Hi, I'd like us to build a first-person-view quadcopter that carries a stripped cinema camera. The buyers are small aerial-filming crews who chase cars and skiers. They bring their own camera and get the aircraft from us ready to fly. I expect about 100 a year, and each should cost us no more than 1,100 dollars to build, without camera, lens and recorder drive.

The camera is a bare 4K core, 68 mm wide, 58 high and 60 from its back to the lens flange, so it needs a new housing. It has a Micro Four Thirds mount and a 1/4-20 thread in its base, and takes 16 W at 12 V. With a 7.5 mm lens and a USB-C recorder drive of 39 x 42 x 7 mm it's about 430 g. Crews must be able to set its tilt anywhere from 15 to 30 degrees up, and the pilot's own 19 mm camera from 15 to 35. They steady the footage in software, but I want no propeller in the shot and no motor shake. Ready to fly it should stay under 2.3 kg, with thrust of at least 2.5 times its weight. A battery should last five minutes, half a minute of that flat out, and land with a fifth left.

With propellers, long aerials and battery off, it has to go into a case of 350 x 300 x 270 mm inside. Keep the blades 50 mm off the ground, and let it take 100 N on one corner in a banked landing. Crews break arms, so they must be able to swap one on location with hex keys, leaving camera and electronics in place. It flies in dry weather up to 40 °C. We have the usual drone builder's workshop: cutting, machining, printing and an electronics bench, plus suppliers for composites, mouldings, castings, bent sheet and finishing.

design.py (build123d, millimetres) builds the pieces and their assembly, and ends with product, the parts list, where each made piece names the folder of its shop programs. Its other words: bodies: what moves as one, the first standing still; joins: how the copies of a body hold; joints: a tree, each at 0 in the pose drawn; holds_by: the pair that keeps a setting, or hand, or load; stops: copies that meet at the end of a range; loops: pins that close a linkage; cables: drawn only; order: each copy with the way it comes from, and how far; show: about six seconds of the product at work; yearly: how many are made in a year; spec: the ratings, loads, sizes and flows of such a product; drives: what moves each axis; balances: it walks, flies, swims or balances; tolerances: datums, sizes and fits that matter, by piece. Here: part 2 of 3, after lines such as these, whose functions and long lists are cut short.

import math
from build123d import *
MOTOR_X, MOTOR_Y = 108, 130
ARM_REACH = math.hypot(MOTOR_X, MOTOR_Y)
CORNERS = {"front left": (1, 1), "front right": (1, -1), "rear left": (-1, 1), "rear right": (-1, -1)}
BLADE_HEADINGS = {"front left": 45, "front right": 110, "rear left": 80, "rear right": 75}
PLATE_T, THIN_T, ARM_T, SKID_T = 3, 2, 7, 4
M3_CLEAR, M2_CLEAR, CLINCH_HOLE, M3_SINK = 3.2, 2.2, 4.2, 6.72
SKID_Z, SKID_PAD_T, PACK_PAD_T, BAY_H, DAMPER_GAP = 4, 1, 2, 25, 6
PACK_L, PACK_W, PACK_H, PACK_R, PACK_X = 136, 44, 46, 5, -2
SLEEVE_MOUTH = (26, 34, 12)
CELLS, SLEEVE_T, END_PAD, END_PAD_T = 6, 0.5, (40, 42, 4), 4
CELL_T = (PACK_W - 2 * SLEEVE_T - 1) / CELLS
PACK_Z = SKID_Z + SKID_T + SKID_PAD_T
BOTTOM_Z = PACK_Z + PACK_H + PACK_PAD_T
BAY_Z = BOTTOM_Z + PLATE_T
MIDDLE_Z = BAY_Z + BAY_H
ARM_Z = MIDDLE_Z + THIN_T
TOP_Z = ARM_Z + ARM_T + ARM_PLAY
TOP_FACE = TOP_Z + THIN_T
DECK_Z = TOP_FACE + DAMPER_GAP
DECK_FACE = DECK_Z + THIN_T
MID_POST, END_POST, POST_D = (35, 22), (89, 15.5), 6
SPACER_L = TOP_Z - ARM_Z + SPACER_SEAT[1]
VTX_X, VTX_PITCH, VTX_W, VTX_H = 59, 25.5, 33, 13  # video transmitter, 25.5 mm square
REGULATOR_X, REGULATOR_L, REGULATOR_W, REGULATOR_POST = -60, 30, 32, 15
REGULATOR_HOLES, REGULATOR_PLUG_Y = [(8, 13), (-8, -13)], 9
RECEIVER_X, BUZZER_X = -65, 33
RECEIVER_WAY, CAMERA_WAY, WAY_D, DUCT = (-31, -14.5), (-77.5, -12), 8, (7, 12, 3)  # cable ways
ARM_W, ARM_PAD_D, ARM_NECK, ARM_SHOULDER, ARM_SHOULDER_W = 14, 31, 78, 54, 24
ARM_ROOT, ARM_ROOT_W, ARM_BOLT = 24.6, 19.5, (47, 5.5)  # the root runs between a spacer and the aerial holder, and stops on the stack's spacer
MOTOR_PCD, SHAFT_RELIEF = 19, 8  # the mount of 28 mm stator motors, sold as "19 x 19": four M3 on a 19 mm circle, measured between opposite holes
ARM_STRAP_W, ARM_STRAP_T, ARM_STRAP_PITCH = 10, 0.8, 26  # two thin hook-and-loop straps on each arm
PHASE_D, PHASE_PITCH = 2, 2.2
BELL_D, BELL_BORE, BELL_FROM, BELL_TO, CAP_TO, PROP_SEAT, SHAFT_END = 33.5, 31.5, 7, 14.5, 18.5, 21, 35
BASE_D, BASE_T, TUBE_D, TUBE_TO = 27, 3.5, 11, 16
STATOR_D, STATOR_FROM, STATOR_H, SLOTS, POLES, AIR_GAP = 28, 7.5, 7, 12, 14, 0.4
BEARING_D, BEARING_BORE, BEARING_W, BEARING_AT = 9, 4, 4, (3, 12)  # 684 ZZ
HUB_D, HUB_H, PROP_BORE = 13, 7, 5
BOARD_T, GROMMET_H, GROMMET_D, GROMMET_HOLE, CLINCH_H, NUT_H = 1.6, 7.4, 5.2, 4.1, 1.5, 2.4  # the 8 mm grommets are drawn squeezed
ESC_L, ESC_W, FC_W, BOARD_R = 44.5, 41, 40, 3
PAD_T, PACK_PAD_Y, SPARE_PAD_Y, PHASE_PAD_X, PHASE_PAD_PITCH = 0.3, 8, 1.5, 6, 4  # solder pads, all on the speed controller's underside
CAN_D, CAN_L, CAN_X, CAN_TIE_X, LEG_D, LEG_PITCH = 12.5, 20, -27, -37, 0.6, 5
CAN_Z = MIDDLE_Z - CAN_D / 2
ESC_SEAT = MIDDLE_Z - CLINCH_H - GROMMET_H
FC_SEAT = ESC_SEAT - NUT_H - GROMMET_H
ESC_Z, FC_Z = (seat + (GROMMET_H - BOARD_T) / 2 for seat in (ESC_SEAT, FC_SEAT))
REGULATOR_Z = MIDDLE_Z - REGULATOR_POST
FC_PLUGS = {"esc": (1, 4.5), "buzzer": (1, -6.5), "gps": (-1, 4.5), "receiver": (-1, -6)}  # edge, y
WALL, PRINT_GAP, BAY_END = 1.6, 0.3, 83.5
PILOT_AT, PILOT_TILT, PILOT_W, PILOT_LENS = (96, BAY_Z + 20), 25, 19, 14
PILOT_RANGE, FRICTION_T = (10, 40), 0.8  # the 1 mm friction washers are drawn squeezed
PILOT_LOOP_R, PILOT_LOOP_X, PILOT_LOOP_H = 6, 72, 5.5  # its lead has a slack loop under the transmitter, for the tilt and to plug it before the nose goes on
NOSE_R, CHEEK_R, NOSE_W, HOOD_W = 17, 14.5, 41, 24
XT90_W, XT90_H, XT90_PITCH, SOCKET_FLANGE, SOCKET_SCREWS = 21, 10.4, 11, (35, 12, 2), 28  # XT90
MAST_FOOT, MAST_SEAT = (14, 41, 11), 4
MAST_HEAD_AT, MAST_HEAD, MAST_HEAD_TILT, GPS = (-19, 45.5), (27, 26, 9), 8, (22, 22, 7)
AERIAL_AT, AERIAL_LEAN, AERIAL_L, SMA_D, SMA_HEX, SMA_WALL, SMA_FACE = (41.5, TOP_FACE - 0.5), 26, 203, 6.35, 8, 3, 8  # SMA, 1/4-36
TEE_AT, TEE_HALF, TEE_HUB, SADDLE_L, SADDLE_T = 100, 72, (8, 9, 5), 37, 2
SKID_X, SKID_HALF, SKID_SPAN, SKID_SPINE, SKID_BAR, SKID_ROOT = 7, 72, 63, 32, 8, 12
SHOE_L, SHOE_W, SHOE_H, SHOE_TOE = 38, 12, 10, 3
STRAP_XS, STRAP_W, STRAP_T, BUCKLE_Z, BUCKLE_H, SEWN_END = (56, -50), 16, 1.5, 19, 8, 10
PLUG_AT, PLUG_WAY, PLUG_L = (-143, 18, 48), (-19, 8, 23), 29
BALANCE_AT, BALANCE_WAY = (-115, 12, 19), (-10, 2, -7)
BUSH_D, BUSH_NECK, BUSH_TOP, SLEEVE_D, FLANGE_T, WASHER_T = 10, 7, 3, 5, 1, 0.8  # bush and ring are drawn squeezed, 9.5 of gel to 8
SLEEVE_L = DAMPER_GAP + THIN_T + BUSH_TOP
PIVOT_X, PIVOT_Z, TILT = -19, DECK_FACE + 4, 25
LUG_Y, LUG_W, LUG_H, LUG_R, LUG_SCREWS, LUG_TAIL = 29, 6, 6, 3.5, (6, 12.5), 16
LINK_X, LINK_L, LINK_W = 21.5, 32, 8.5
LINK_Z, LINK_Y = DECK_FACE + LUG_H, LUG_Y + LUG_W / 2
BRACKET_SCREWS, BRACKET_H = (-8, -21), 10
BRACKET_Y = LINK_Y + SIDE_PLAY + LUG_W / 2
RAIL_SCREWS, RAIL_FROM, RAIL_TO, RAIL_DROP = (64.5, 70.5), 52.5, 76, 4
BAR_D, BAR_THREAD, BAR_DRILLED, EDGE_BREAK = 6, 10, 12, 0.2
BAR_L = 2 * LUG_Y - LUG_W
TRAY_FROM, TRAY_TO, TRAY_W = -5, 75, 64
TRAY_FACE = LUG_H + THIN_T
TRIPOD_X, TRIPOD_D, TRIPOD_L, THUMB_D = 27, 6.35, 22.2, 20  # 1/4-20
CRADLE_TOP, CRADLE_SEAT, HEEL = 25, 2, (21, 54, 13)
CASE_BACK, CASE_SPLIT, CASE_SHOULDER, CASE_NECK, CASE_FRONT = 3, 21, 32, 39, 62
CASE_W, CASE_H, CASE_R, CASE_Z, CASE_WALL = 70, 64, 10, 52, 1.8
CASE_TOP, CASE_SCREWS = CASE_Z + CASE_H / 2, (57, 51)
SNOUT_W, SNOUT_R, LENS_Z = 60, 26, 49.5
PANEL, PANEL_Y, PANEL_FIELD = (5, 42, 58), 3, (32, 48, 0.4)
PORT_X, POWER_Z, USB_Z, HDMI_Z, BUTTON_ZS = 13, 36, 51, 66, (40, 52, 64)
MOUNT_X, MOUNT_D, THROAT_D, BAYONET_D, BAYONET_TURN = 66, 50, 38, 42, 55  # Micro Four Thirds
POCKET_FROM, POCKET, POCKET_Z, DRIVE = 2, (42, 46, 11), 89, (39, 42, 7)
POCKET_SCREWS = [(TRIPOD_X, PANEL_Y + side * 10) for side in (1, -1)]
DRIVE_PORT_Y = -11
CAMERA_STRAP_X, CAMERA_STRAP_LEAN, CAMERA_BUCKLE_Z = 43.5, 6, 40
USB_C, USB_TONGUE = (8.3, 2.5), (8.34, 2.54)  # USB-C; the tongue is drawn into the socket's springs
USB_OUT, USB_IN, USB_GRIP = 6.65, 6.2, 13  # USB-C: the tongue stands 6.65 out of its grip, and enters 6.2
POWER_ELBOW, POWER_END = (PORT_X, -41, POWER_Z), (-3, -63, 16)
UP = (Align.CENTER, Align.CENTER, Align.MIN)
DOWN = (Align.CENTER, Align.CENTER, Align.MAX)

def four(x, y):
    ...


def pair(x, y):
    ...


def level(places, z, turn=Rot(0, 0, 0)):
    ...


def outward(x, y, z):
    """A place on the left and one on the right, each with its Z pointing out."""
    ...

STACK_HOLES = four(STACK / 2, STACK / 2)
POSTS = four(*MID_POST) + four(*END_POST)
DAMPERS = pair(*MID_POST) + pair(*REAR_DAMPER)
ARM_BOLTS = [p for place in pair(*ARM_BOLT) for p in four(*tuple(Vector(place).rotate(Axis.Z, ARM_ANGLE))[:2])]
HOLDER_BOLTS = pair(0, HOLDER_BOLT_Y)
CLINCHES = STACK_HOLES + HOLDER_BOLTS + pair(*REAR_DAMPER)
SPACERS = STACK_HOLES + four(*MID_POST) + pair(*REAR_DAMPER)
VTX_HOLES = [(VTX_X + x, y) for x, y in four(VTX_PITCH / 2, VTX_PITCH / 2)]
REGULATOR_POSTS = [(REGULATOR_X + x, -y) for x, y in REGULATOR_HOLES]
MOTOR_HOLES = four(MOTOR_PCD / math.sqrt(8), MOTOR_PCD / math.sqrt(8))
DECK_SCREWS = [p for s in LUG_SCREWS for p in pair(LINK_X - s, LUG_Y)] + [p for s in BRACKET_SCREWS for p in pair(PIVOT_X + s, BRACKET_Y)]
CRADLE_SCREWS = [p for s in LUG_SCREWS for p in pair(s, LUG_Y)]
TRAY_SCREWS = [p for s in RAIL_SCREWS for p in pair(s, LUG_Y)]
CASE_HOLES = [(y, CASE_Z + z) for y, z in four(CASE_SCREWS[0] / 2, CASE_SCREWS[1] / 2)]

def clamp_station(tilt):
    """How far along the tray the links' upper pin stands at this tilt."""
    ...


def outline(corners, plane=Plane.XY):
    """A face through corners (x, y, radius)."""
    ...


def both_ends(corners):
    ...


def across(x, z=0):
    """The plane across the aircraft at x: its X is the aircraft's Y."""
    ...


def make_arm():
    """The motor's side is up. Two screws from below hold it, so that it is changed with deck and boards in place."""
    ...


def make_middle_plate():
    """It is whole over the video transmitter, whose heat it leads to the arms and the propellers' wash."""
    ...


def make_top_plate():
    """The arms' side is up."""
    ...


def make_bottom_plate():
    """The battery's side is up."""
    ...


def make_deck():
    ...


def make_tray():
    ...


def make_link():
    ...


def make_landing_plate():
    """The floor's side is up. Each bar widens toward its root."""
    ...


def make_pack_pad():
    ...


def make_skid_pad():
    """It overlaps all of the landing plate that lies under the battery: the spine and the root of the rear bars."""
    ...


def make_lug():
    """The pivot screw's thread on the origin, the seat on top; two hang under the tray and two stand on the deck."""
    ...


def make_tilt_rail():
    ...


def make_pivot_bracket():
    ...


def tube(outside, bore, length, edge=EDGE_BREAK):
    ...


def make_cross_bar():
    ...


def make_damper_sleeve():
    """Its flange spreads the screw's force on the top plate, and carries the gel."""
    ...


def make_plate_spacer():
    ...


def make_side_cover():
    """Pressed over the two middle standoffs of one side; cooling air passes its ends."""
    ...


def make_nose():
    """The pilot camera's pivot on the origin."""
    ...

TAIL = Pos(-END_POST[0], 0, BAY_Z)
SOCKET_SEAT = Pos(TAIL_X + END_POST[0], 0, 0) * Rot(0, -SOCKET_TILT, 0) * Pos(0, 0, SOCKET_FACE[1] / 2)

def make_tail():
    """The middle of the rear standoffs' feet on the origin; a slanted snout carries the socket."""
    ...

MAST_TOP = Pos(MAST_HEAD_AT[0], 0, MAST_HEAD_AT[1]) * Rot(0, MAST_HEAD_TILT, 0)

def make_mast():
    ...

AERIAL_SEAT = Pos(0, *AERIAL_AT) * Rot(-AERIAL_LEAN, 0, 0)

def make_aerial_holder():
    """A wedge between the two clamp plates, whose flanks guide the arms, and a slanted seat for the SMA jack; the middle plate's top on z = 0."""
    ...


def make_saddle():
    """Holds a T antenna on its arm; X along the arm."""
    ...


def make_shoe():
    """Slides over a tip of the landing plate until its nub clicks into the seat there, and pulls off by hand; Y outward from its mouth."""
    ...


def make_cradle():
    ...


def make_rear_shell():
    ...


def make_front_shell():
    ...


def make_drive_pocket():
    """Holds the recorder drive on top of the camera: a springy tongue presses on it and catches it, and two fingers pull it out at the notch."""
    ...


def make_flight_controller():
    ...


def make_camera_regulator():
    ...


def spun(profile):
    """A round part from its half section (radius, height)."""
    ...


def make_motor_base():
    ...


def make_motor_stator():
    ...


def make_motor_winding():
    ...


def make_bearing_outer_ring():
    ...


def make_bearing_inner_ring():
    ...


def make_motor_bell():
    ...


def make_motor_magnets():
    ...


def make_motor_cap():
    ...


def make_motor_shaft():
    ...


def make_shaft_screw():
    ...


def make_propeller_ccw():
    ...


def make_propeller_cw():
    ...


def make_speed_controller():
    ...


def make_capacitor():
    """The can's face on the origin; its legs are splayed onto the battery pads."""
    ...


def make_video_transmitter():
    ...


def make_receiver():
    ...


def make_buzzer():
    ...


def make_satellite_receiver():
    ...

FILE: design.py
def make_pilot_camera():
    """Its pivot on the origin, looking along X."""
    with BuildPart() as camera:
        with Locations((-3, 0, 0)):
            Box(18, PILOT_W, PILOT_W)
        fillet(camera.edges().filter_by(Axis.X), 2)
        with Locations(Rot(0, 90, 0)):
            add(spun([(0, 5), (5.5, 5), (5.5, 10), (PILOT_LENS / 2, 11), (PILOT_LENS / 2, 17.5), (5.5, 17.5), (5.5, 16.8), (3, 17.8), (0, 18.1)]))
        with Locations(*[Pos(0, s * PILOT_W / 2, 0) * Rot(-90 * s, 0, 0) for s in (1, -1)]):
            Hole(1, 4)
    return camera.part


def make_sma_jack():
    with BuildPart() as jack:
        with BuildSketch(Plane.XY.offset(-SMA_WALL)):
            RegularPolygon(SMA_HEX / 2, 6, major_radius=False)
        extrude(amount=-2)
        add(spun([(0, -10), (1.7, -10), (1.7, -SMA_WALL - 1), (SMA_D / 2, -SMA_WALL - 1), (SMA_D / 2, SMA_FACE), (0, SMA_FACE)]))
    return jack.part


def hexagon(flats, bore, height):
    with BuildPart() as part:
        with BuildSketch():
            RegularPolygon(flats / 2, 6, major_radius=False)
            Circle(bore / 2, mode=Mode.SUBTRACT)
        extrude(amount=height)
    return part.part


def make_video_aerial():
    top = AERIAL_L
    with BuildPart() as aerial:
        add(spun([(0, SMA_FACE), (3.9, SMA_FACE), (3.9, 14), (3.4, 16), (3.4, 52), (2.5, 58), (2.5, top - 27), (3.6, top - 22), (3.8, top - 20),
                  (5.1, top - 18.5), (6.3, top), (5.3, top), (5, top - 0.8), (0, top - 0.8)]))
        with Locations((0, 0, 3)):
            add(hexagon(SMA_HEX, SMA_D, 6))
    return aerial.part


def make_tee_antenna():
    with BuildPart() as tee:
        Box(*TEE_HUB, align=UP)
        with Locations(Pos(0, 0, TEE_HUB[2] - 1.5) * Rot(90, 0, 0)):
            add(spun([(0, -TEE_HALF), (1.5, -TEE_HALF), (1.5, 7 - TEE_HALF), (1, 8 - TEE_HALF), (1, TEE_HALF - 8), (1.5, TEE_HALF - 7), (1.5, TEE_HALF), (0, TEE_HALF)]))
    return tee.part


def xt90_outline(inset=0):
    """The keyed outline of an XT90 plug: two corners are cut off beside the minus pole."""
    y, z = XT90_W / 2 - inset, XT90_H / 2 - inset
    return [(y, z, 1), (3 - y, z, 0), (-y, z - 3, 0), (-y, 3 - z, 0), (3 - y, -z, 0), (y, -z, 1)]


def make_power_socket():
    """Its face on the origin, the body toward +X."""
    with BuildPart() as socket:
        with BuildSketch(across(0)):
            RectangleRounded(*SOCKET_FLANGE[:2], 3)
            with GridLocations(SOCKET_SCREWS, 0, 2, 1):
                Circle(1.2, mode=Mode.SUBTRACT)
        extrude(amount=SOCKET_FLANGE[2])
        extrude(outline(xt90_outline(), across(0)), amount=17)
        extrude(outline(xt90_outline(1), across(0)), amount=11, mode=Mode.SUBTRACT)
        with BuildSketch(across(0)), GridLocations(XT90_PITCH, 0, 2, 1):
            Circle(2.25)
        extrude(amount=17, mode=Mode.SUBTRACT)
    return socket.part


def make_socket_pin():
    return spun([(0, 1.5), (1.5, 1.5), (2.25, 2.5), (2.25, 22), (0, 22)])


def make_battery_plug():
    """The leads enter at the origin; it plugs in along Z."""
    with BuildPart() as plug:
        extrude(outline(xt90_outline()), amount=PLUG_L - 10)
        extrude(outline(xt90_outline(1.1)), amount=PLUG_L)
        extrude(outline(xt90_outline(-0.4)), amount=7)  # the sheath over the solder cups
        with Locations((0, 0, PLUG_L)), GridLocations(XT90_PITCH, 0, 2, 1):
            Hole(2.25, 10)
        with Locations((0, 0, 13)), GridLocations(0, XT90_H, 1, 2):
            Box(11, 1, 8, mode=Mode.SUBTRACT)  # finger grips
    return plug.part


def make_balance_plug():
    with BuildPart() as plug:
        Box(18, 4.5, 12, align=UP)  # JST XH, seven poles
        with Locations((0, 0, 12)), GridLocations(2.5, 0, 7, 1):
            Box(1.2, 1.2, 5, align=DOWN, mode=Mode.SUBTRACT)
    return plug.part


def make_battery_sleeve():
    with BuildPart() as sleeve:
        Box(PACK_L, PACK_W, PACK_H, align=UP)
        fillet(sleeve.edges(), PACK_R)
        with BuildSketch(across(0, PACK_H / 2)):
            RectangleRounded(PACK_W - 2 * SLEEVE_T, PACK_H - 2 * SLEEVE_T, PACK_R - 2 * SLEEVE_T)
        extrude(amount=PACK_L / 2 - PACK_R, both=True, mode=Mode.SUBTRACT)
        with BuildSketch(across(0, PACK_H / 2)):
            RectangleRounded(*END_PAD)
        extrude(amount=PACK_L / 2 - PACK_R + END_PAD_T / 2, both=True, mode=Mode.SUBTRACT)
        with BuildSketch(across(0, PACK_H / 2)):
            RectangleRounded(*SLEEVE_MOUTH)  # the shrink sleeve's open ends
        extrude(amount=PACK_L, both=True, mode=Mode.SUBTRACT)
    return sleeve.part


def make_battery_cells():
    with BuildPart() as cells:
        with BuildSketch(across(0)), GridLocations(CELL_T, 0, CELLS, 1):
            RectangleRounded(CELL_T, PACK_H - 2 * SLEEVE_T, CELL_T / 2 - 0.1)
        extrude(amount=PACK_L / 2 - PACK_R, both=True)
    return cells.part


def make_battery_end():
    with BuildPart() as end:
        with BuildSketch(across(0)):
            RectangleRounded(*SLEEVE_MOUTH)
        extrude(amount=END_PAD_T)
        with BuildSketch(across(0)):
            RectangleRounded(*END_PAD)
        extrude(amount=END_PAD_T / 2)
    return end.part


# ---------------------------------------------------------------- bought: straps and ties

def band(corners, thick, plane):
    """The section of a band of this thickness round an outline."""
    with BuildSketch() as section:
        add(outline(corners))
        offset(amount=thick)
        add(outline(corners), mode=Mode.SUBTRACT)
    return plane * section.sketch


def make_battery_strap():
    loop = both_ends([(PACK_W / 2, BAY_Z, 0.1), (PACK_W / 2, PACK_Z + 1, 4), (SKID_SPINE / 2 + 0.4, SKID_Z, 1)])
    with BuildPart() as lap:  # the hook-and-loop end, laid back from the buckle
        extrude(band(loop, 2 * STRAP_T, across(0)), amount=STRAP_W / 2, both=True)
        with BuildSketch(Plane.XZ):
            SlotOverall(2 * 44, STRAP_W - 0.2, rotation=90)
        extrude(amount=PACK_W, both=True, mode=Mode.INTERSECT)
        with Locations((0, 0, BUCKLE_Z - BUCKLE_H / 2)):
            Box(STRAP_W, PACK_W, PACK_H, align=(Align.CENTER, Align.MIN, Align.MIN), mode=Mode.SUBTRACT)
        with Locations((0, PACK_W / 2 + STRAP_T, BUCKLE_Z + BUCKLE_H / 2)):
            Box(STRAP_W, STRAP_T, SEWN_END, align=(Align.CENTER, Align.MIN, Align.MIN))  # the end that is sewn round the buckle
    with BuildPart() as strap:
        extrude(band(loop, STRAP_T, across(0)), amount=STRAP_W / 2, both=True)
        add(lap.part)
    return strap.part


def make_buckle():
    with BuildPart() as buckle:
        with BuildSketch(Plane.XZ):
            RectangleRounded(STRAP_W + 4, BUCKLE_H, 2.5)
            RectangleRounded(STRAP_W + 0.4, 4.4, 1, mode=Mode.SUBTRACT)
        extrude(amount=-1.8)
    return buckle.part


CAMERA_STRAP_AT = Pos(CAMERA_STRAP_X, 0, 0) * Rot(0, CAMERA_STRAP_LEAN, 0)


def make_camera_strap():
    loop = both_ends([(TRAY_W / 2, LUG_H, 0.1), (TRAY_W / 2, CAMERA_BUCKLE_Z + 6, 5), (SNOUT_W / 2, LENS_Z + 3, 5), (SNOUT_W / 2, 2 * LENS_Z - CASE_Z + CASE_H / 2, SNOUT_R)])
    with BuildPart() as lap:  # the sewn end below the buckle, the hook-and-loop end above it
        extrude(band(loop, 2 * STRAP_T, across(CASE_SHOULDER)), amount=CASE_FRONT - CASE_SHOULDER)
        with Locations(CAMERA_STRAP_AT * Pos(0, 0, CAMERA_BUCKLE_Z - BUCKLE_H / 2 - SEWN_END)):
            Box(CASE_W, CASE_W, 46, align=(Align.CENTER, Align.MIN, Align.MIN), mode=Mode.INTERSECT)
        with Locations(CAMERA_STRAP_AT * Pos(0, 0, CAMERA_BUCKLE_Z)):
            Box(CASE_W, 2 * CASE_W, BUCKLE_H, mode=Mode.SUBTRACT)
    with BuildPart() as strap:
        extrude(band(loop, STRAP_T, across(CASE_SHOULDER)), amount=CASE_FRONT - CASE_SHOULDER)
        add(lap.part)
        with Locations(CAMERA_STRAP_AT):
            Box(STRAP_W, 2 * CASE_W, 2 * CASE_TOP + 20, mode=Mode.INTERSECT)
    return strap.part


def arm_loop(top):
    """Round an arm, its three motor wires and what lies on it; the arm's top on z = 0."""
    return both_ends([(ARM_W / 2, top, 0.05), (ARM_W / 2, -ARM_T - 0.05, 0.05), (PHASE_PITCH + PHASE_D / 2, -ARM_T - PHASE_D - 0.3, 1)])


def make_arm_strap(top):
    """One turn, whose end is laid back on top of the arm, away from the propeller."""
    with BuildPart() as strap:
        extrude(band(arm_loop(top), ARM_STRAP_T, across(0)), amount=ARM_STRAP_W / 2, both=True)
        with Locations((0, 0, top + ARM_STRAP_T)):
            Box(ARM_STRAP_W, ARM_W - 1, ARM_STRAP_T, align=UP)
    return strap.part


def make_capacitor_tie():
    """Round the can and through the middle plate; the plate's top on z = 0."""
    loop = both_ends([(CAN_D / 2, 0, 0.05), (CAN_D / 2, -THIN_T - CAN_D, CAN_D / 2 - 0.05)])
    with BuildPart() as tie:
        extrude(band(loop, 1, across(0)), amount=1.25, both=True)
        with Locations((0, 2, 0.5)):
            Box(4, 4.5, 3.5, align=UP)
    return tie.part


# ---------------------------------------------------------------- bought: the cinema camera's inside, lens and recorder

LENS_SEAT = Pos(MOUNT_X, 0, LENS_Z) * Rot(0, 90, 0)


def sectors(inner, outer, span, start):
    """Three sectors of a ring, as on a bayonet."""
    with BuildSketch() as ring:
        with PolarLocations(0, 3, start):
            Polygon((0, 0), *[tuple(Vector(2 * outer, 0).rotate(Axis.Z, s * span / 2))[:2] for s in (-1, 1)], align=None)
        Circle(outer, mode=Mode.INTERSECT)
        Circle(inner, mode=Mode.SUBTRACT)
    return ring.sketch


def make_sensor_block():
    """The lens flange on z = 0; the sensor lies 19.25 behind it."""
    back, shoulder = CASE_SHOULDER + 2 - MOUNT_X, CASE_FRONT - CASE_WALL - MOUNT_X
    with BuildPart() as block:
        add(spun([(0, back), (20, back), (20, shoulder - 4), (26.5, shoulder - 4), (26.5, shoulder), (MOUNT_D / 2, shoulder), (MOUNT_D / 2, 0),
                  (BAYONET_D / 2 + 0.2, 0), (BAYONET_D / 2 + 0.2, -5), (16, -5), (16, -19.25), (0, -19.25)]))
        extrude(sectors(THROAT_D / 2 + 0.1, BAYONET_D / 2 + 1, 50, 0), amount=-1.5)
        with Locations((0, 0, -19.25)):
            Box(12, 21, 0.6, align=UP)
        with Locations((0, 23.2, 0)):
            Cone(0.9, 0.4, 0.5, align=UP)  # the sprung locking pin
    return block.part


def make_camera_heat_sink():
    with BuildPart() as sink:
        with Locations((CASE_SHOULDER + 2, 0, CASE_Z)):
            Box(2, 48, 42, align=(Align.MAX, Align.CENTER, Align.CENTER))
        with Locations(*[(CASE_SHOULDER, 0, CASE_Z + 4 * k) for k in range(-5, 6)]):
            Box(12, 48, 1, align=(Align.MAX, Align.CENTER, Align.CENTER))
        foot = CASE_Z - CASE_H / 2 + CASE_WALL
        with Locations((TRIPOD_X, 0, foot)):
            Box(12, 16, 10, align=UP)
            Cylinder(TRIPOD_D / 2, 8, align=UP, mode=Mode.SUBTRACT)
        with BuildSketch(across(7.6, CASE_Z)), GridLocations(40, 32, 2, 2):
            Circle(2)
        extrude(amount=13.4)
    return sink.part


def make_camera_fan():
    with BuildPart() as fan:
        with BuildSketch(across(13, CASE_Z)):
            RectangleRounded(25, 25, 2)
            Circle(11.5, mode=Mode.SUBTRACT)
            Circle(5)
            with PolarLocations(8, 7):
                Rectangle(9, 1.2, rotation=20)
        extrude(amount=7)
    return fan.part


def make_camera_board():
    edge = CASE_W / 2 - CASE_WALL - 0.3
    with BuildPart() as board:
        with BuildSketch(across(6, CASE_Z)):
            Rectangle(2 * edge, 42)
            Rectangle(48, 56)
        extrude(amount=BOARD_T)
        with Locations((7.6, 0, CASE_Z)):
            Box(2.5, 22, 22, align=(Align.MIN, Align.CENTER, Align.CENTER))
        for z, height in ((POWER_Z, 9), (USB_Z, 11), (HDMI_Z, 14)):
            with Locations((7.6, -edge, z)):
                Box(10, 8.5, height, align=(Align.MIN, Align.MIN, Align.CENTER))
        with Locations(*[(7.6, edge, z) for z in BUTTON_ZS]):
            Box(8.5, 3, 6, align=(Align.MIN, Align.MAX, Align.CENTER))
        with BuildSketch(Plane.XZ.offset(edge)):
            with Locations((PORT_X, POWER_Z)):
                Circle(2.75)
            with Locations((PORT_X, HDMI_Z)):
                Rectangle(3.2, 11)  # mini HDMI
        extrude(amount=-7, mode=Mode.SUBTRACT)
        with BuildSketch(Plane.XZ.offset(CASE_W / 2)), Locations((PORT_X, USB_Z)):
            SlotOverall(9.2, 3.4, rotation=90)  # the USB-C socket's nose lies flush with the housing
        extrude(amount=edge - CASE_W / 2)
        with BuildSketch(Plane.XZ.offset(CASE_W / 2)), Locations((PORT_X, USB_Z)):
            SlotOverall(*USB_C, rotation=90)
        extrude(amount=-USB_IN, mode=Mode.SUBTRACT)
    return board.part


def make_lens():
    """The bayonet's flange on z = 0."""
    with BuildPart() as lens:
        add(spun([(0, -4), (THROAT_D / 2, -4), (THROAT_D / 2, 0), (25.5, 0), (25.5, 3), (24.4, 3), (24.4, 4), (25, 4), (25, 8), (23.2, 8.5), (23.2, 18), (23.8, 18.5), (23.8, 32),
                  (23.2, 32), (23.2, 33), (24.2, 33), (24.2, 36), (23.6, 36), (23.6, 37), (24.2, 37), (24.2, 40), (22.4, 40), (22.4, 41), (23, 41), (23, 43.5), (21.5, 43.5), (14, 41), (14, 40.3), (15, 40.3), (15, 39), (0, 39)]))
        extrude(Plane.XY.offset(-1.5) * sectors(THROAT_D / 2 - 1, BAYONET_D / 2, 46, 0), amount=-1.5)
        with Locations((0, 23.2, 0)):
            Cylinder(0.95, 0.8, align=UP, mode=Mode.SUBTRACT)
        with Locations((0, 0, 25)), PolarLocations(23.8, 30):
            Box(0.6, 1.4, 11, mode=Mode.SUBTRACT)  # the focus ring's grip
    return lens.part


def make_lens_glass():
    with BuildPart() as glass:
        with BuildSketch(Plane.XZ):
            with BuildLine():
                Polyline((0, 44.5), (0, 39), (15, 39), (15, 40.3), (14, 40.3), (14, 41))
                TangentArc((0, 44.5), (14, 41), tangent=(1, 0))
            make_face()
        revolve(axis=Axis.Z)
    return glass.part


def make_lens_hood():
    with BuildPart() as hood:
        add(spun([(22.4, 40), (24.2, 40), (25.8, 56), (24.6, 56), (23, 43.5), (23, 41), (22.4, 41)]))
        # long petals above and below, short ones at the sides
        tall = extrude(outline(both_ends([(9.5, 55, 7), (18, 43.5, 0), (18, 39, 0)]), Plane.YZ), amount=30, both=True, mode=Mode.PRIVATE)
        short = extrude(outline(both_ends([(10, 48.5, 12), (18, 43.5, 0), (18, 39, 0)]), Plane.XZ), amount=30, both=True, mode=Mode.PRIVATE)
        add(tall + short, mode=Mode.INTERSECT)
    return hood.part


def make_recorder_drive():
    with BuildPart() as drive:
        Box(*DRIVE, align=(Align.MIN, Align.CENTER, Align.CENTER))
        fillet(drive.edges().filter_by(Axis.X), 1.5)
        with BuildSketch(across(DRIVE[0])), Locations((DRIVE_PORT_Y - PANEL_Y, 0)):
            SlotOverall(*USB_C)
        extrude(amount=-USB_IN, mode=Mode.SUBTRACT)
    return drive.part


def make_usb_plug():
    """Straight; its tongue points to -X from the origin."""
    with BuildPart() as plug:
        with BuildSketch(across(0)):
            SlotOverall(*USB_TONGUE)
        extrude(amount=-USB_OUT)
        with BuildSketch(across(0)):
            RectangleRounded(11, 6, 2)
        extrude(amount=USB_GRIP)
    return plug.part


def make_usb_elbow():
    """Angled; its tongue points to +Y from the origin."""
    with BuildPart() as plug:
        with BuildSketch(Plane.XZ):
            SlotOverall(*USB_TONGUE, rotation=90)
        extrude(amount=-USB_OUT)
        with Locations((-5, 0, 0)):
            Box(18, 7, 11, align=(Align.MIN, Align.MAX, Align.CENTER))
        fillet([e for e in plug.edges().filter_by(Axis.X) if e.length > 10], 2)
    return plug.part


def make_power_plug():
    elbow, end = Vector(POWER_ELBOW), Vector(POWER_END)
    reach = (end - elbow).length
    with BuildPart() as plug:
        with Locations(Pos(elbow) * Rot(-90, 0, 0)):
            add(spun([(0, -3.6), (2.6, -3.6), (2.6, -3), (3.4, -3), (4, -2.4), (4, 2.5), (3.6, 2.5), (3.6, 3), (4.6, 3), (4.6, 5.5), (4, 5.5), (4, 7),
                      (2.75, 7), (2.75, 14.5), (0, 14.5)]))  # cap, body, collar and 5.5 mm barrel
        with Locations(Plane(elbow, z_dir=end - elbow)):
            add(spun([(0, 0), (2.5, 0), (3, 10), (4.5, 12), (4.5, reach - 8), (3.6, reach - 7), (3, reach), (0, reach)]))
    return plug.part


# ---------------------------------------------------------------- bought: fasteners and dampers

def screw(d, length, head, key):
    """A socket screw: head is its half section from the rim up, key the socket's size."""
    top = head[-1][1]
    with BuildPart() as part:
        add(spun([(0, -length), (0.38 * d, -length), (d / 2, 0.12 * d - length), (d / 2, 0), *head, (0, top)]))
        with BuildSketch(Plane.XY.offset(top)):
            RegularPolygon(key / 2, 6, major_radius=False)
        extrude(amount=-0.6 * top, mode=Mode.SUBTRACT)
    return part.part


def make_button_screw(length):
    return screw(3, length, [(2.85, 0), (2.85, 0.25), (2.6, 0.66), (2, 1.25), (1.25, 1.65)], 2)


def make_sunk_screw(length):
    with BuildPart() as part:
        add(spun([(0, -length), (1.2, -length), (1.5, 0.3 - length), (1.5, 1.5 - M3_SINK / 2), (M3_SINK / 2, 0), (0, 0)]))
        with BuildSketch():
            RegularPolygon(1, 6, major_radius=False)
        extrude(amount=-1.1, mode=Mode.SUBTRACT)
    return part.part


def make_small_screw(length):
    return screw(2, length, [(1.9, 0), (1.9, 1.8), (1.75, 2)], 1.5)


def make_cap_screw(length):
    return screw(3, length, [(2.75, 0), (2.75, 2.7), (2.45, 3)], 2.5)


def make_tripod_screw():
    """A thumb screw, turned from the side under the tray."""
    shank, rim = TRIPOD_D / 2, THUMB_D / 2
    with BuildPart() as part:
        add(spun([(0, -TRIPOD_L), (shank - 0.7, -TRIPOD_L), (shank, 0.7 - TRIPOD_L), (shank, 0), (6, 0), (6, 2), (rim, 2), (rim, 6), (0, 6)]))
        with Locations((0, 0, 2)), PolarLocations(rim, 24):
            Box(0.8, 0.8, 4, rotation=(0, 0, 45), align=UP, mode=Mode.SUBTRACT)
    return part.part


def make_tapping_screw():
    return spun([(0, -6.5), (0.2, -6.5), (1.1, -4.74), (1.1, 0), (2.1, 0), (2.1, 1.06), (1.4, 1.83), (0, 1.83)])


def make_insert():
    return spun([(1, 0), (1.5, 0), (1.5, -4), (1, -4)])


def make_press_nut():
    return spun([(1.5, -0.9), (CLINCH_HOLE / 2, -0.9), (CLINCH_HOLE / 2, 0), (3.15, 0), (3.15, CLINCH_H), (1.5, CLINCH_H)])


def make_propeller_nut():
    with BuildPart() as nut:
        add(hexagon(8, PROP_BORE, 4.7))
        add(spun([(PROP_BORE / 2, 4.7), (3.75, 4.7), (3.2, 6.2), (PROP_BORE / 2, 6.2)]))
    return nut.part


def make_lock_nut():
    with BuildPart() as nut:
        add(hexagon(5.5, 3, NUT_H))
        add(spun([(1.5, NUT_H), (2.6, NUT_H), (2.2, 4), (1.5, 4)]))
    return nut.part


def make_grommet():
    neck, rim, low = GROMMET_HOLE / 2, GROMMET_D / 2, (GROMMET_H - BOARD_T) / 2
    return spun([(1.5, 0), (rim - 0.4, 0), (rim, low), (neck, low), (neck, low + BOARD_T), (rim, low + BOARD_T), (rim - 0.4, GROMMET_H), (1.5, GROMMET_H)])


def make_damper_bush():
    bore, rim, neck, gel = SLEEVE_D / 2, BUSH_D / 2, BUSH_NECK / 2, DAMPER_GAP - FLANGE_T
    return spun([(bore, 0), (rim, 0), (rim, gel), (neck, gel), (neck, gel + THIN_T), (bore, gel + THIN_T)])


# ---------------------------------------------------------------- places

FLIP = Rot(180, 0, 0)
TRAY = Pos(PIVOT_X, 0, PIVOT_Z) * Rot(0, -TILT, 0)
PILOT = Pos(PILOT_AT[0], 0, PILOT_AT[1]) * Rot(0, -PILOT_TILT, 0)
MAST = Pos(-END_POST[0], 0, ARM_Z)
SOCKET = TAIL * SOCKET_SEAT
PLUG = Location(Plane(PLUG_AT, x_dir=Vector(-1, 0.3, 0).cross(Vector(PLUG_WAY)), z_dir=PLUG_WAY))
BALANCE = Location(Plane(BALANCE_AT, x_dir=Vector(BALANCE_WAY).cross(Vector(-1, 0, 0.4)), z_dir=BALANCE_WAY))
HEADINGS = [math.degrees(math.atan2(b * MOTOR_Y, a * MOTOR_X)) for a, b in CORNERS.values()]
ARMS = [Pos(0, 0, ARM_Z + ARM_T) * Rot(0, 0, heading) for heading in HEADINGS]  # on each arm's top face, X outward
MOTORS = [arm * Pos(ARM_REACH, 0, -ARM_T) * FLIP for arm in ARMS]
PROPS = [Pos(a * MOTOR_X, b * MOTOR_Y, ARM_Z - PROP_SEAT - HUB_H) * Rot(0, 0, BLADE_HEADINGS[name]) for name, (a, b) in CORNERS.items()]
SIDES = [Rot(0, 0, 0), Rot(0, 0, 180)]
CLAMP = (TRAY * Pos(clamp_station(TILT), 0, 0)).position
LINK_ANGLE = math.degrees(math.atan2(CLAMP.Z - LINK_Z, CLAMP.X - LINK_X))
DRIVE_AT = Pos(POCKET_FROM + WALL, PANEL_Y, POCKET_Z + POCKET[2] / 2)
USB_PLUG = DRIVE_AT * Pos(DRIVE[0] + USB_OUT - USB_IN, DRIVE_PORT_Y - PANEL_Y, 0)
USB_ELBOW = Pos(PORT_X, USB_IN - USB_OUT - CASE_W / 2, USB_Z)
CAMERA_BUCKLE = CAMERA_STRAP_AT * Pos(0, TRAY_W / 2 + STRAP_T, CAMERA_BUCKLE_Z)


def copies(part, places):
    return [place * part for place in places]


if __name__ == "__main__":
    assembly = Compound(children=[
        Pos(0, 0, MIDDLE_Z) * make_middle_plate(),  # Middle plate-1
        Pos(0, 0, TOP_FACE) * FLIP * make_top_plate(),  # Top plate-1
        Pos(0, 0, BAY_Z) * FLIP * make_bottom_plate(),  # Bottom plate-1
        *copies(make_arm(), [arm * FLIP for arm in ARMS]),  # Arm
        *copies(make_press_nut(), level(CLINCHES, MIDDLE_Z, FLIP) + level(ARM_BOLTS, TOP_FACE)),  # Press nut
        *copies(tube(POST_D, 3, BAY_H), level(POSTS, BAY_Z)),  # Standoff
        *copies(make_plate_spacer(), level(SPACERS, TOP_Z - SPACER_L)),  # Plate spacer
        *copies(make_button_screw(35), level(STACK_HOLES, TOP_FACE)),  # Stack screw
        *copies(make_button_screw(14), level(ARM_BOLTS, MIDDLE_Z, FLIP) + level(HOLDER_BOLTS, TOP_FACE)),  # Arm screw
        *copies(make_button_screw(20), level(four(*MID_POST)[2:], TOP_FACE)),  # Post screw
        *copies(make_button_screw(10), level(pair(*END_POST), ARM_Z)),  # Plate screw

        *copies(make_cap_screw(8), level(four(*END_POST), BOTTOM_Z, FLIP)),  # Cap screw
        *copies(make_sunk_screw(8), level(four(*MID_POST), BOTTOM_Z, FLIP)),  # Sunk screw
        *copies(make_side_cover(), [side * Pos(0, 0, BAY_Z) for side in SIDES]),  # Side cover
        Pos(PILOT_AT[0], 0, PILOT_AT[1]) * make_nose(),  # Nose-1
        PILOT * make_pilot_camera(),  # Pilot camera-1
        *copies(tube(7, M2_CLEAR, FRICTION_T, 0), outward(PILOT_AT[0], PILOT_W / 2, PILOT_AT[1])),  # Friction washer
        *copies(make_small_screw(6), outward(PILOT_AT[0], HOOD_W / 2, PILOT_AT[1])),  # Pilot screw
        TAIL * make_tail(),  # Tail-1
        SOCKET * make_power_socket(),  # Power socket-1
        *copies(make_socket_pin(), [SOCKET * place for place in level(pair(0, XT90_PITCH / 2), 0, Rot(0, 90, 0))]),  # Socket pin
        *copies(make_tapping_screw(), [SOCKET * place for place in level(pair(0, SOCKET_SCREWS / 2), 0, Rot(0, -90, 0))]),  # Socket screw
        MAST * make_mast(),  # Mast-1
        MAST * MAST_TOP * Pos(0, 0, MAST_HEAD[2] - GPS[2]) * make_satellite_receiver(),  # Satellite receiver-1
        *copies(make_button_screw(14), level(four(*END_POST)[2:], ARM_Z + MAST_SEAT)),  # Mast screw
        *copies(make_aerial_holder(), [side * Pos(0, 0, ARM_Z) for side in SIDES]),  # Aerial holder
        *copies(make_sma_jack(), [side * AERIAL_SEAT for side in SIDES]),  # SMA jack
        *copies(hexagon(SMA_HEX, SMA_D, 2), [side * AERIAL_SEAT for side in SIDES]),  # SMA nut
        *copies(make_video_aerial(), [side * AERIAL_SEAT for side in SIDES]),  # Video aerial
        *copies(make_tee_antenna(), [arm * Pos(TEE_AT, 0, 0) for arm in ARMS[2:]]),  # Control antenna
        *copies(make_saddle(), [arm * Pos(TEE_AT, 0, 0) for arm in ARMS[2:]]),  # Saddle
        *copies(make_arm_strap(SADDLE_T), [arm * Pos(TEE_AT + way * ARM_STRAP_PITCH / 2, 0, 0) for arm in ARMS[2:] for way in (-1, 1)]),  # Saddle strap
        *copies(make_arm_strap(0), [arm * Pos(TEE_AT + way * ARM_STRAP_PITCH / 2, 0, 0) for arm in ARMS[:2] for way in (-1, 1)]),  # Arm strap
        *copies(make_motor_base(), MOTORS),  # Motor base
        *copies(make_motor_stator(), MOTORS),  # Motor stator
        *copies(make_motor_winding(), MOTORS),  # Motor winding
        *copies(make_bearing_outer_ring(), [motor * Pos(0, 0, z) for motor in MOTORS for z in BEARING_AT]),  # Bearing outer ring
        *copies(make_bearing_inner_ring(), [motor * Pos(0, 0, z) for motor in MOTORS for z in BEARING_AT]),  # Bearing inner ring
        *copies(make_motor_bell(), MOTORS),  # Motor bell
        *copies(make_motor_magnets(), MOTORS),  # Motor magnets
        *copies(make_motor_cap(), MOTORS),  # Motor cap
        *copies(make_motor_shaft(), MOTORS),  # Motor shaft
        *copies(make_shaft_screw(), MOTORS),  # Shaft screw
        *copies(make_button_screw(10), [arm * Pos(ARM_REACH + x, y, 0) for arm in ARMS for x, y in MOTOR_HOLES]),  # Motor screw
        *copies(make_propeller_cw(), PROPS[0::3]),  # Propeller CW
        *copies(make_propeller_ccw(), PROPS[1:3]),  # Propeller CCW
        *copies(make_propeller_nut(), [prop * FLIP for prop in PROPS]),  # Propeller nut
        Pos(0, 0, ESC_Z) * make_speed_controller(),  # Speed controller-1
        Pos(CAN_X, 0, CAN_Z) * make_capacitor(),  # Capacitor-1
        Pos(CAN_TIE_X, 0, ARM_Z) * make_capacitor_tie(),  # Capacitor tie-1
        Pos(0, 0, FC_Z) * make_flight_controller(),  # Flight controller-1
        *copies(make_grommet(), level(STACK_HOLES, ESC_SEAT) + level(STACK_HOLES, FC_SEAT)),  # Grommet
        *copies(hexagon(5.5, 3, NUT_H), level(STACK_HOLES, ESC_SEAT - NUT_H)),  # Stack nut
        *copies(make_lock_nut(), level(STACK_HOLES, FC_SEAT, FLIP)),  # Lock nut
        Pos(REGULATOR_X, 0, REGULATOR_Z) * FLIP * make_camera_regulator(),  # Camera regulator-1
        *copies(hexagon(4, 2, REGULATOR_POST), level(REGULATOR_POSTS, REGULATOR_Z)),  # Board post
        *copies(make_small_screw(6), level(REGULATOR_POSTS, ARM_Z)),  # Post top screw
        *copies(make_small_screw(6), level(REGULATOR_POSTS, REGULATOR_Z - BOARD_T, FLIP)),  # Board screw
        Pos(VTX_X, 0, MIDDLE_Z) * make_video_transmitter(),  # Video transmitter-1
        *copies(make_small_screw(6), level(VTX_HOLES, ARM_Z)),  # Transmitter screw
        Pos(RECEIVER_X, 0, ARM_Z) * make_receiver(),  # Receiver-1
        Pos(BUZZER_X, 0, MIDDLE_Z) * make_buzzer(),  # Buzzer-1
        Pos(0, 0, DECK_Z) * make_deck(),  # Deck-1
        *copies(make_damper_bush(), level(DAMPERS, TOP_FACE + FLANGE_T)),  # Damper bush
        *copies(tube(BUSH_D, SLEEVE_D, BUSH_TOP, 0.4), level(DAMPERS, DECK_FACE)),  # Damper ring
        *copies(make_damper_sleeve(), level(DAMPERS, TOP_FACE)),  # Damper sleeve
        *copies(tube(9, M3_CLEAR, WASHER_T, 0), level(DAMPERS, TOP_FACE + SLEEVE_L)),  # Damper washer
        *copies(make_button_screw(30), level(DAMPERS, TOP_FACE + SLEEVE_L + WASHER_T)),  # Damper screw
        *copies(make_pivot_bracket(), level(pair(PIVOT_X, BRACKET_Y), PIVOT_Z)),  # Pivot bracket
        *copies(make_lug(), level(pair(LINK_X, LUG_Y), LINK_Z, Rot(0, 180, 0)) + [TRAY * place for place in level(pair(0, LUG_Y), 0)]),  # Lug
        *copies(make_button_screw(10), level(DECK_SCREWS, DECK_Z, FLIP)),  # Deck screw
        *copies(make_button_screw(12), outward(PIVOT_X, BRACKET_Y + LUG_W / 2, PIVOT_Z)),  # Pivot screw
        *copies(make_link(), level(pair(LINK_X, LINK_Y + PLATE_T / 2), LINK_Z, Rot(90, 0, LINK_ANGLE))),  # Link
        *copies(make_button_screw(8), outward(LINK_X, LINK_Y + PLATE_T, LINK_Z)),  # Link screw
        Pos(CLAMP.X, 0, CLAMP.Z) * Rot(90, 0, 0) * make_cross_bar(),  # Cross bar-1
        *copies(make_button_screw(16), outward(CLAMP.X, LINK_Y + PLATE_T, CLAMP.Z)),  # Clamp screw
        TRAY * Pos(0, 0, LUG_H) * make_tray(),  # Tray-1
        *copies(make_tilt_rail(), [TRAY * place for place in level(pair(0, LUG_Y), 0)]),  # Tilt rail
        *copies(make_button_screw(6), [TRAY * place for place in level(TRAY_SCREWS, TRAY_FACE)]),  # Rail screw
        TRAY * make_cradle(),  # Cradle-1
        *copies(make_button_screw(10), [TRAY * place for place in level(CRADLE_SCREWS, TRAY_FACE + CRADLE_SEAT)]),  # Cradle screw
        TRAY * make_front_shell(),  # Front shell-1
        TRAY * make_rear_shell(),  # Rear shell-1
        *copies(make_insert(), [TRAY * Pos(CASE_SPLIT, y, z) * Rot(0, -90, 0) for y, z in CASE_HOLES] + [TRAY * place for place in level(POCKET_SCREWS, CASE_TOP)]),  # Insert
        *copies(make_small_screw(16), [TRAY * Pos(CASE_BACK + 6, y, z) * Rot(0, -90, 0) for y, z in CASE_HOLES]),  # Shell screw
        TRAY * LENS_SEAT * make_sensor_block(),  # Sensor block-1
        TRAY * make_camera_heat_sink(),  # Camera heat sink-1
        TRAY * make_camera_fan(),  # Camera fan-1
        TRAY * make_camera_board(),  # Camera board-1
        TRAY * Pos(TRIPOD_X, 0, LUG_H) * FLIP * make_tripod_screw(),  # Tripod screw-1
        TRAY * LENS_SEAT * make_lens(),  # Lens-1
        TRAY * LENS_SEAT * make_lens_glass(),  # Lens glass-1
        TRAY * LENS_SEAT * make_lens_hood(),  # Lens hood-1
        TRAY * make_drive_pocket(),  # Drive pocket-1
        *copies(make_small_screw(6), [TRAY * place for place in level(POCKET_SCREWS, CASE_TOP + 2.5)]),  # Pocket screw
        TRAY * DRIVE_AT * make_recorder_drive(),  # Recorder drive-1
        TRAY * USB_PLUG * make_usb_plug(),  # USB plug-1
        TRAY * USB_ELBOW * make_usb_elbow(),  # USB elbow-1
        TRAY * make_power_plug(),  # Camera plug-1
        TRAY * make_camera_strap(),  # Camera strap-1
        TRAY * CAMERA_BUCKLE * make_buckle(),  # Camera buckle-1
        Pos(PACK_X, 0, PACK_Z + PACK_H) * make_pack_pad(),  # Pack pad-1
        Pos(PACK_X, 0, PACK_Z) * make_battery_sleeve(),  # Battery-1
        Pos(PACK_X, 0, PACK_Z + PACK_H / 2) * make_battery_cells(),  # Battery cells-1
        *copies(make_battery_end(), [Pos(PACK_X, 0, PACK_Z + PACK_H / 2) * side * Pos(PACK_L / 2 - PACK_R, 0, 0) for side in SIDES]),  # Battery end
        PLUG * make_battery_plug(),  # Battery plug-1
        BALANCE * make_balance_plug(),  # Balance plug-1
        Pos(PACK_X, 0, SKID_Z + SKID_T) * make_skid_pad(),  # Skid pad-1
        Pos(SKID_X, 0, SKID_Z + SKID_T) * FLIP * make_landing_plate(),  # Landing plate-1
        *copies(make_shoe(), [Pos(SKID_X + x, y, 0) * Rot(0, 0, 0 if y > 0 else 180) for x, y in four(SKID_HALF, SKID_SPAN + SHOE_TOE - SHOE_L)]),  # Shoe
        *copies(make_battery_strap(), [Pos(x, 0, 0) for x in STRAP_XS]),  # Battery strap
        *copies(make_buckle(), [Pos(x, PACK_W / 2 + STRAP_T, BUCKLE_Z) for x in STRAP_XS]),  # Buckle
    ])

# ---------------------------------------------------------------- product

PRINTED, BLACK, RED = "#35373b plastic", "#1c1c1f plastic", "#d3262b plastic"
MOTOR = f"brushless outrunner motor 2807, 1300 KV, 25.2 V 50 A, shaft M5, base with four M3 on a {MOTOR_PCD} mm circle"
CAMERA = "stripped 4K cinema camera, Micro Four Thirds, 12 V 16 W"
LENS = "wide prime lens 7.5 mm f/2, Micro Four Thirds, with petal hood"
BATTERY = "lithium polymer battery 6S 22.2 V 3500 mAh, with sleeved XT90 leads and balance leads"
SOCKET_UNIT = "XT90 panel socket, 90 A"
STRAP = "hook-and-loop strap 16 x 300 with buckle"
PIGTAIL = "SMA bulkhead jack with coax pigtail"


def made(name, material, finish, **more):
    return {name: {"folder": name.lower().replace(" ", "_"), "material": material, "finish": finish, **more}}


def unit(name, material, finish, grams, **more):
    return {"bought": name, "material": material, "finish": finish, "grams": grams, **more}


def standard(name):
    return {"bought": name, "finish": "blackened steel"}


def thread(d, pitch, start, end, male=False):
    return {"male": male, "d": d, "pitch": pitch, "from": list(start), "to": list(end)}


def named(piece, *numbers):
    return [f"{piece}-{n}" for n in numbers]


def all_of(piece, count):
    return named(piece, *range(1, count + 1))


def spot(place, *point):
    return list((place * Pos(*point)).position)


def way(place, *direction):
    return list((place * Pos(*direction)).position - place.position)


def cable(d, finish, points, bodies=None):
    """A cable through points, heading at each one halfway between the direction from its neighbour before and the direction to its neighbour after."""
    points = [Vector(*p) for p in points]
    steps = [(b - a).normalized() for a, b in zip(points, points[1:])]
    headings = [(a + b).normalized() for a, b in zip([steps[0], *steps], [*steps, steps[-1]])]
    return {"d": d, "finish": finish, "through": [[body, list(p), list(h)] for body, p, h in zip(bodies or ["frame"] * len(points), points, headings)]}


def bay(*points):
    """Points whose heights count from the floor of the electronics bay."""
    return [(x, y, BAY_Z + height) for x, y, height in points]


def put(names, direction=None, travel=40, **more):
    step = {"put": [names] if isinstance(names, str) else names, **more}
    return {**step, "from": list(direction), "travel": travel} if direction else step


ABOVE, BELOW, LEFT, RIGHT, AHEAD, BEHIND = (0, 0, 1), (0, 0, -1), (0, 1, 0), (0, -1, 0), (1, 0, 0), (-1, 0, 0)
TRAY_UP, TRAY_DOWN, TRAY_AHEAD, TRAY_BEHIND = (way(TRAY, *d) for d in (ABOVE, BELOW, AHEAD, BEHIND))
ROTOR_PIECES = ["Motor bell", "Motor magnets", "Motor cap", "Motor shaft", "Shaft screw"]
PROPELLERS = ["Propeller CW-1", "Propeller CCW-1", "Propeller CCW-2", "Propeller CW-2"]
CAMERA_CORE = ["Sensor block-1", "Camera heat sink-1", "Camera fan-1", "Camera board-1"]
PRESS_NUTS = {"Middle plate-1": all_of("Press nut", len(CLINCHES)), "Top plate-1": all_of("Press nut", len(CLINCHES + ARM_BOLTS))[len(CLINCHES):]}
FITTING_POSTS = {"Side cover-1": (1, 3), "Side cover-2": (2, 4), "Nose-1": (5, 6), "Tail-1": (7, 8)}
LINK_SIDES = {"left link": 1, "right link": -1}
LENS_PIECES = ["Lens-1", "Lens glass-1", "Lens hood-1"]


def rotor(n):
    return [f"{piece}-{n}" for piece in ROTOR_PIECES] + named("Bearing inner ring", 2 * n - 1, 2 * n)


def stator(n):
    return [f"Motor {piece}-{n}" for piece in ("base", "stator", "winding")] + named("Bearing outer ring", 2 * n - 1, 2 * n)


def phase_wire(arm, lane):
    """From its pad under the speed controller's edge, between the arm's two screws and along the arm."""
    a, b = (math.copysign(1, v) for v in way(arm, *AHEAD)[:2])
    under, side, pad = -ARM_T - PHASE_D / 2 - 0.15, a * b * lane * PHASE_PITCH, ESC_Z - PAD_T - PHASE_D / 2
    x, low = PHASE_PAD_X - lane * PHASE_PAD_PITCH, pad - ARM_Z - ARM_T
    start = [(a * x, b * (ESC_W / 2 - 2), pad), (a * (x + 3), b * (ESC_W / 2 + 1.5), pad)]
    along = [(ARM_BOLT[0] - 4, low + 0.5), (ARM_SHOULDER, low + 2.5), (66, under - 1.2), (72, under - 0.1), (78, under), (TEE_AT, under), (TEE_AT + ARM_STRAP_PITCH, under), (ARM_REACH - 36, under),
             (ARM_REACH - 27, under - 0.4), (ARM_REACH - 11, -ARM_T - STATOR_FROM + 3.5)]
    return cable(PHASE_D, "black rubber", start + [spot(arm, r, side, z) for r, z in along])


def usb_strand(lane):
    bends = [(spot(USB_ELBOW, 13, -3.5, 0), 0), ((42, -39, USB_Z + 0.5), 0), ((59, -37.5, USB_Z + 6), 12), ((70, -30, 70), 38), ((72, -19, 86), 62), ((66, -12.5, 93.5), 82),
             (spot(USB_PLUG, USB_GRIP, 0, 0), 90)]
    points = [spot(TRAY * Pos(*p) * Rot(twist, 0, 0), 0, 0, -2.3 * lane) for p, twist in bends]
    return cable(2.3, "black rubber", points, ["tray"] * len(points))


def camera_lead(lane, colour):
    plug = TRAY * Location(Plane(POWER_END, x_dir=(Vector(POWER_END) - Vector(POWER_ELBOW)).cross(Vector(0, 0, 1)), z_dir=Vector(POWER_END) - Vector(POWER_ELBOW)))
    loop = bay((-39, -70, 49), (-52, -58, 45), (-65, -39, 43), (-73, -21, 37))
    down = bay((CAMERA_WAY[0], CAMERA_WAY[1] - 1, 28), (-80.5, CAMERA_WAY[1] + 0.5, 20.5), (-82, -10.2, 13.5), (-80.7, -9.3, 8.7), (-78, -9, 6.3), (REGULATOR_X - REGULATOR_L / 2, -REGULATOR_PLUG_Y, REGULATOR_PLUG_H))
    slack = [(x - 0.7 * lane, y - 0.6 * lane, z) for x, y, z in loop] + [(x, y - lane, z) for x, y, z in down]
    points = [spot(plug, -0.9 * lane, 0, 0), spot(plug, -0.9 * lane, 0, 4), *slack]
    return cable(1.6, colour, points, ["tray"] * 2 + ["frame"] * len(slack))


FC_PLUG_Z = FC_Z + BOARD_T + 1.5
FC_EDGE = FC_W / 2 - 0.5
REGULATOR_PLUG_H = REGULATOR_Z - BOARD_T - 2.9 - BAY_Z
HARNESS_R = (ESC_Z - 1.5 - FC_PLUG_Z) / 2
HARNESS = [(ESC_L / 2, ESC_Z - 1.5), *[(24 + HARNESS_R * math.sin(k * math.pi / 6), FC_PLUG_Z + HARNESS_R * (1 + math.cos(k * math.pi / 6))) for k in range(7)], (FC_EDGE, FC_PLUG_Z)]
RECEIVER_LEAD = [(-FC_EDGE, FC_PLUGS["receiver"][1], FC_PLUG_Z),
                 *bay((-24, -7, 11.6), (-29, -12.5, 11.6), (RECEIVER_WAY[0], RECEIVER_WAY[1] - 0.5, 17), (*RECEIVER_WAY, 25.5), (-37, -12, 31), (-47, -4, 30), (RECEIVER_X + 10, -2, 29))]
PILOT_BEND = [(PILOT_LOOP_R * math.sin(k * math.pi / 6), PILOT_LOOP_R * (1 + math.cos(k * math.pi / 6))) for k in range(7)]
PILOT_LEAD = bay(*[(VTX_X + VTX_W / 2 + out, 2 * PILOT_LOOP_R, PILOT_LOOP_H + up) for out, up in PILOT_BEND],
                 *[(PILOT_LOOP_X - out, side, PILOT_LOOP_H) for out, side in PILOT_BEND[:-1]], (PILOT_LOOP_X, 0, PILOT_LOOP_H + 0.5), (80, 0, 12))
PACK_TAIL = PACK_X - PACK_L / 2
LEAD_COLOURS = ((1, RED), (-1, "black rubber"))
LEAD_D = 5.8  # a battery lead in its braided sleeve, 0.4 thick

product = {
    "name": "2.0 FPV quadcopter with camera mount",
    "yearly": 100,
    "pieces": {
        **{k: v for name in ("Middle plate", "Top plate", "Bottom plate", "Arm", "Deck", "Tray", "Link", "Landing plate") for k, v in made(name, "aluminium 7075-T6", "black anodised").items()},
        **{k: v for name in ("Side cover", "Nose", "Tail", "Mast", "Aerial holder", "Saddle", "Shoe", "Cradle", "Front shell", "Rear shell", "Drive pocket") for k, v in made(name, "PA12", PRINTED).items()},
        **made("Pack pad", "rubber", "black rubber"),
        **made("Skid pad", "rubber", "black rubber"),
        **made("Lug", "aluminium 7075-T6", "aluminium", threads=[thread(3, 0.5, (x, 0, LUG_H), (x, 0, -2)) for x in LUG_SCREWS] + [thread(3, 0.5, (0, -LUG_W / 2, 0), (0, LUG_W / 2, 0))]),
        **made("Tilt rail", "aluminium 7075-T6", "aluminium", threads=[thread(3, 0.5, (x, 0, LUG_H), (x, 0, M3_CLEAR / 2)) for x in RAIL_SCREWS]),
        **made("Pivot bracket", "aluminium 7075-T6", "dark grey anodised", threads=[thread(3, 0.5, (x, 0, DECK_FACE - PIVOT_Z), (x, 0, DECK_FACE - PIVOT_Z + BRACKET_H)) for x in BRACKET_SCREWS]),
        **made("Cross bar", "aluminium 7075-T6", "black anodised", threads=[thread(3, 0.5, (0, 0, s * BAR_L / 2), (0, 0, s * (BAR_L / 2 - BAR_THREAD))) for s in (1, -1)]),
        **made("Damper sleeve", "aluminium 7075-T6", "aluminium"),
        **made("Plate spacer", "aluminium 7075-T6", "black anodised"),
        **made("Flight controller", "FR4", "black"),
        **made("Camera regulator", "FR4", "black"),
        "Press nut": {"bought": "CLINCH M3"},
        "Standoff": unit("aluminium round spacer M3 x 25, threaded, outside 6", "aluminium", "black anodised", 1.5, threads=[thread(3, 0.5, (0, 0, 0), (0, 0, BAY_H))]),
        **{name: standard(f"ISO7380 M3x{length}") for name, length in {
            "Stack screw": 35, "Arm screw": 14, "Post screw": 20, "Plate screw": 10, "Mast screw": 14, "Motor screw": 10, "Damper screw": 30,
            "Deck screw": 10, "Rail screw": 6, "Cradle screw": 10}.items()},
        **{name: standard(f"ISO4762 M2x{length}") for name, length in {"Post top screw": 6, "Board screw": 6, "Transmitter screw": 6, "Shell screw": 16, "Pocket screw": 6}.items()},
        "Cap screw": standard("ISO4762 M3x8"),
        "Sunk screw": standard("ISO10642 M3x8"),
        "Pilot screw": unit("socket cap screw M2 x 6 with a nylon thread lock patch", "steel", "blackened steel", 0.25, threads=[thread(2, 0.4, (0, 0, 0), (0, 0, -6), True)]),
        **{name: unit(f"button head screw M3 x {length} with a nylon thread lock patch", "steel", "blackened steel", grams, threads=[thread(3, 0.5, (0, 0, 0), (0, 0, -length), True)])
           for name, length, grams in (("Pivot screw", 12, 0.75), ("Link screw", 8, 0.55), ("Clamp screw", 16, 0.9))},
        "Friction washer": unit("silicone washer 2.2 x 7 x 1", "silicone", "black rubber", 0.04),
        "Socket screw": standard("TAPPING 2.2x6.5"),
        "Propeller nut": standard("ISO7040 M5"),
        "Insert": {"bought": "INSERT M2x4"},
        "Lock nut": standard("ISO10511 M3"),
        "Stack nut": unit("nylon nut M3", "PA6", BLACK, 0.06, threads=[thread(3, 0.5, (0, 0, 0), (0, 0, NUT_H))]),
        "Board post": unit("hexagon standoff M2 x 15, female-female, 4 across flats, brass", "brass", "brass", 1.4, threads=[thread(2, 0.4, (0, 0, 0), (0, 0, REGULATOR_POST))]),
        "Tripod screw": unit("knurled thumb screw 1/4-20 x 7/8, head 20", "steel", "blackened steel", 16, threads=[thread(TRIPOD_D, 1.27, (0, 0, 0), (0, 0, -TRIPOD_L), True)]),
        "Damper washer": unit("large washer M3, ISO 7093", "steel", "blackened steel", 0.35),
        "Damper bush": unit("silicone gel damper bush 10 x 6, with a collar 7 x 2", "silicone", "black rubber", 0.4),
        "Damper ring": unit("silicone gel damper ring 10 x 3.5", "silicone", "black rubber", 0.2),
        "Grommet": unit("silicone board grommet M3 x 8", "silicone", "blue rubber", 0.1),
        "Capacitor tie": unit("cable tie 2.5 x 100, nylon, 80 N", "PA6", BLACK, 0.2, flexible=True),
        **{name: unit("hook-and-loop strap 10 x 65, hooks on one face and loops on the other", "fabric", "#303134 plastic", 0.3, flexible=True) for name in ("Arm strap", "Saddle strap")},
        "Motor base": unit(MOTOR, "aluminium 7075", "black anodised", 5.5, threads=[thread(3, 0.5, (x, y, 0), (x, y, BASE_T)) for x, y in MOTOR_HOLES]),
        "Motor stator": unit(MOTOR, "electrical steel", "dark steel", 12),
        "Motor winding": unit(MOTOR, "copper", "copper", 11),
        "Bearing outer ring": unit(MOTOR, "bearing steel", "steel", 0.7),
        "Bearing inner ring": unit(MOTOR, "bearing steel", "steel", 0.3),
        "Motor bell": unit(MOTOR, "steel", "black paint", 6),
        "Motor magnets": unit(MOTOR, "neodymium magnet", "nickel", 5.5),
        "Motor cap": unit(MOTOR, "aluminium 7075", "#b3182b paint", 4.5),
        "Motor shaft": unit(MOTOR, "titanium", "dark steel", 2.3, threads=[thread(5, 0.8, (0, 0, PROP_SEAT + 4), (0, 0, SHAFT_END), True)]),
        "Shaft screw": unit(MOTOR, "steel", "steel", 0.4),
        "Propeller CW": unit("propeller 7 x 4, three blades, clockwise", "PC", "#62636c plastic", 7.5),
        "Propeller CCW": unit("propeller 7 x 4, three blades, anticlockwise", "PC", "#62636c plastic", 7.5),
        "Speed controller": unit("four-channel brushless speed controller, 60 A, 3 to 6 cells, with current sensor", "FR4", BLACK, 18),
        "Capacitor": unit("low-ESR capacitor 1000 uF 35 V, 12.5 x 20", "aluminium", BLACK, 4),
        "Video transmitter": unit("digital video transmitter 5.8 GHz, 9 V 8 W, in a finned case", "aluminium", "aluminium", 24,
                                  threads=[thread(2, 0.4, (x - VTX_X, y, 0), (x - VTX_X, y, -5)) for x, y in VTX_HOLES]),
        "Pilot camera": unit("digital FPV camera 19 mm, 5 V", "ABS", BLACK, 8,
                             threads=[thread(2, 0.4, (0, s * PILOT_W / 2, 0), (0, s * (PILOT_W / 2 - 4), 0)) for s in (1, -1)]),
        "Receiver": unit("diversity control receiver 868 MHz, 5 V, sleeved", "FR4", BLACK, 2),
        "Satellite receiver": unit("GNSS receiver 22 x 22, 5 V", "ceramic", "#cdbfb6 plastic", 7),
        "Buzzer": unit("active buzzer 12 mm, 5 V", "ABS", BLACK, 1.5),
        "Control antenna": unit("T dipole antenna 868 MHz", "PVC", BLACK, 3.5),
        "Video aerial": unit("circular-polarised antenna 5.8 GHz, 200 mm, SMA", "PVC", "#38393e plastic", 13, threads=[thread(SMA_D, 0.706, (0, 0, 3), (0, 0, SMA_FACE))]),
        "SMA jack": unit(PIGTAIL, "brass", "gold", 2.5, threads=[thread(SMA_D, 0.706, (0, 0, -2), (0, 0, SMA_FACE), True)]),
        "SMA nut": unit("SMA nut 1/4-36", "brass", "gold", 0.4, threads=[thread(SMA_D, 0.706, (0, 0, 0), (0, 0, 2))]),
        "Power socket": unit(SOCKET_UNIT, "PA6", BLACK, 3),
        "Socket pin": unit(SOCKET_UNIT, "brass", "gold", 2.2),
        "Battery": unit(BATTERY, "PVC", "#454d54 plastic", 16),
        "Battery cells": unit(BATTERY, "lithium polymer", "aluminium", 492),
        "Battery end": unit(BATTERY, "foam", "white plastic", 2),
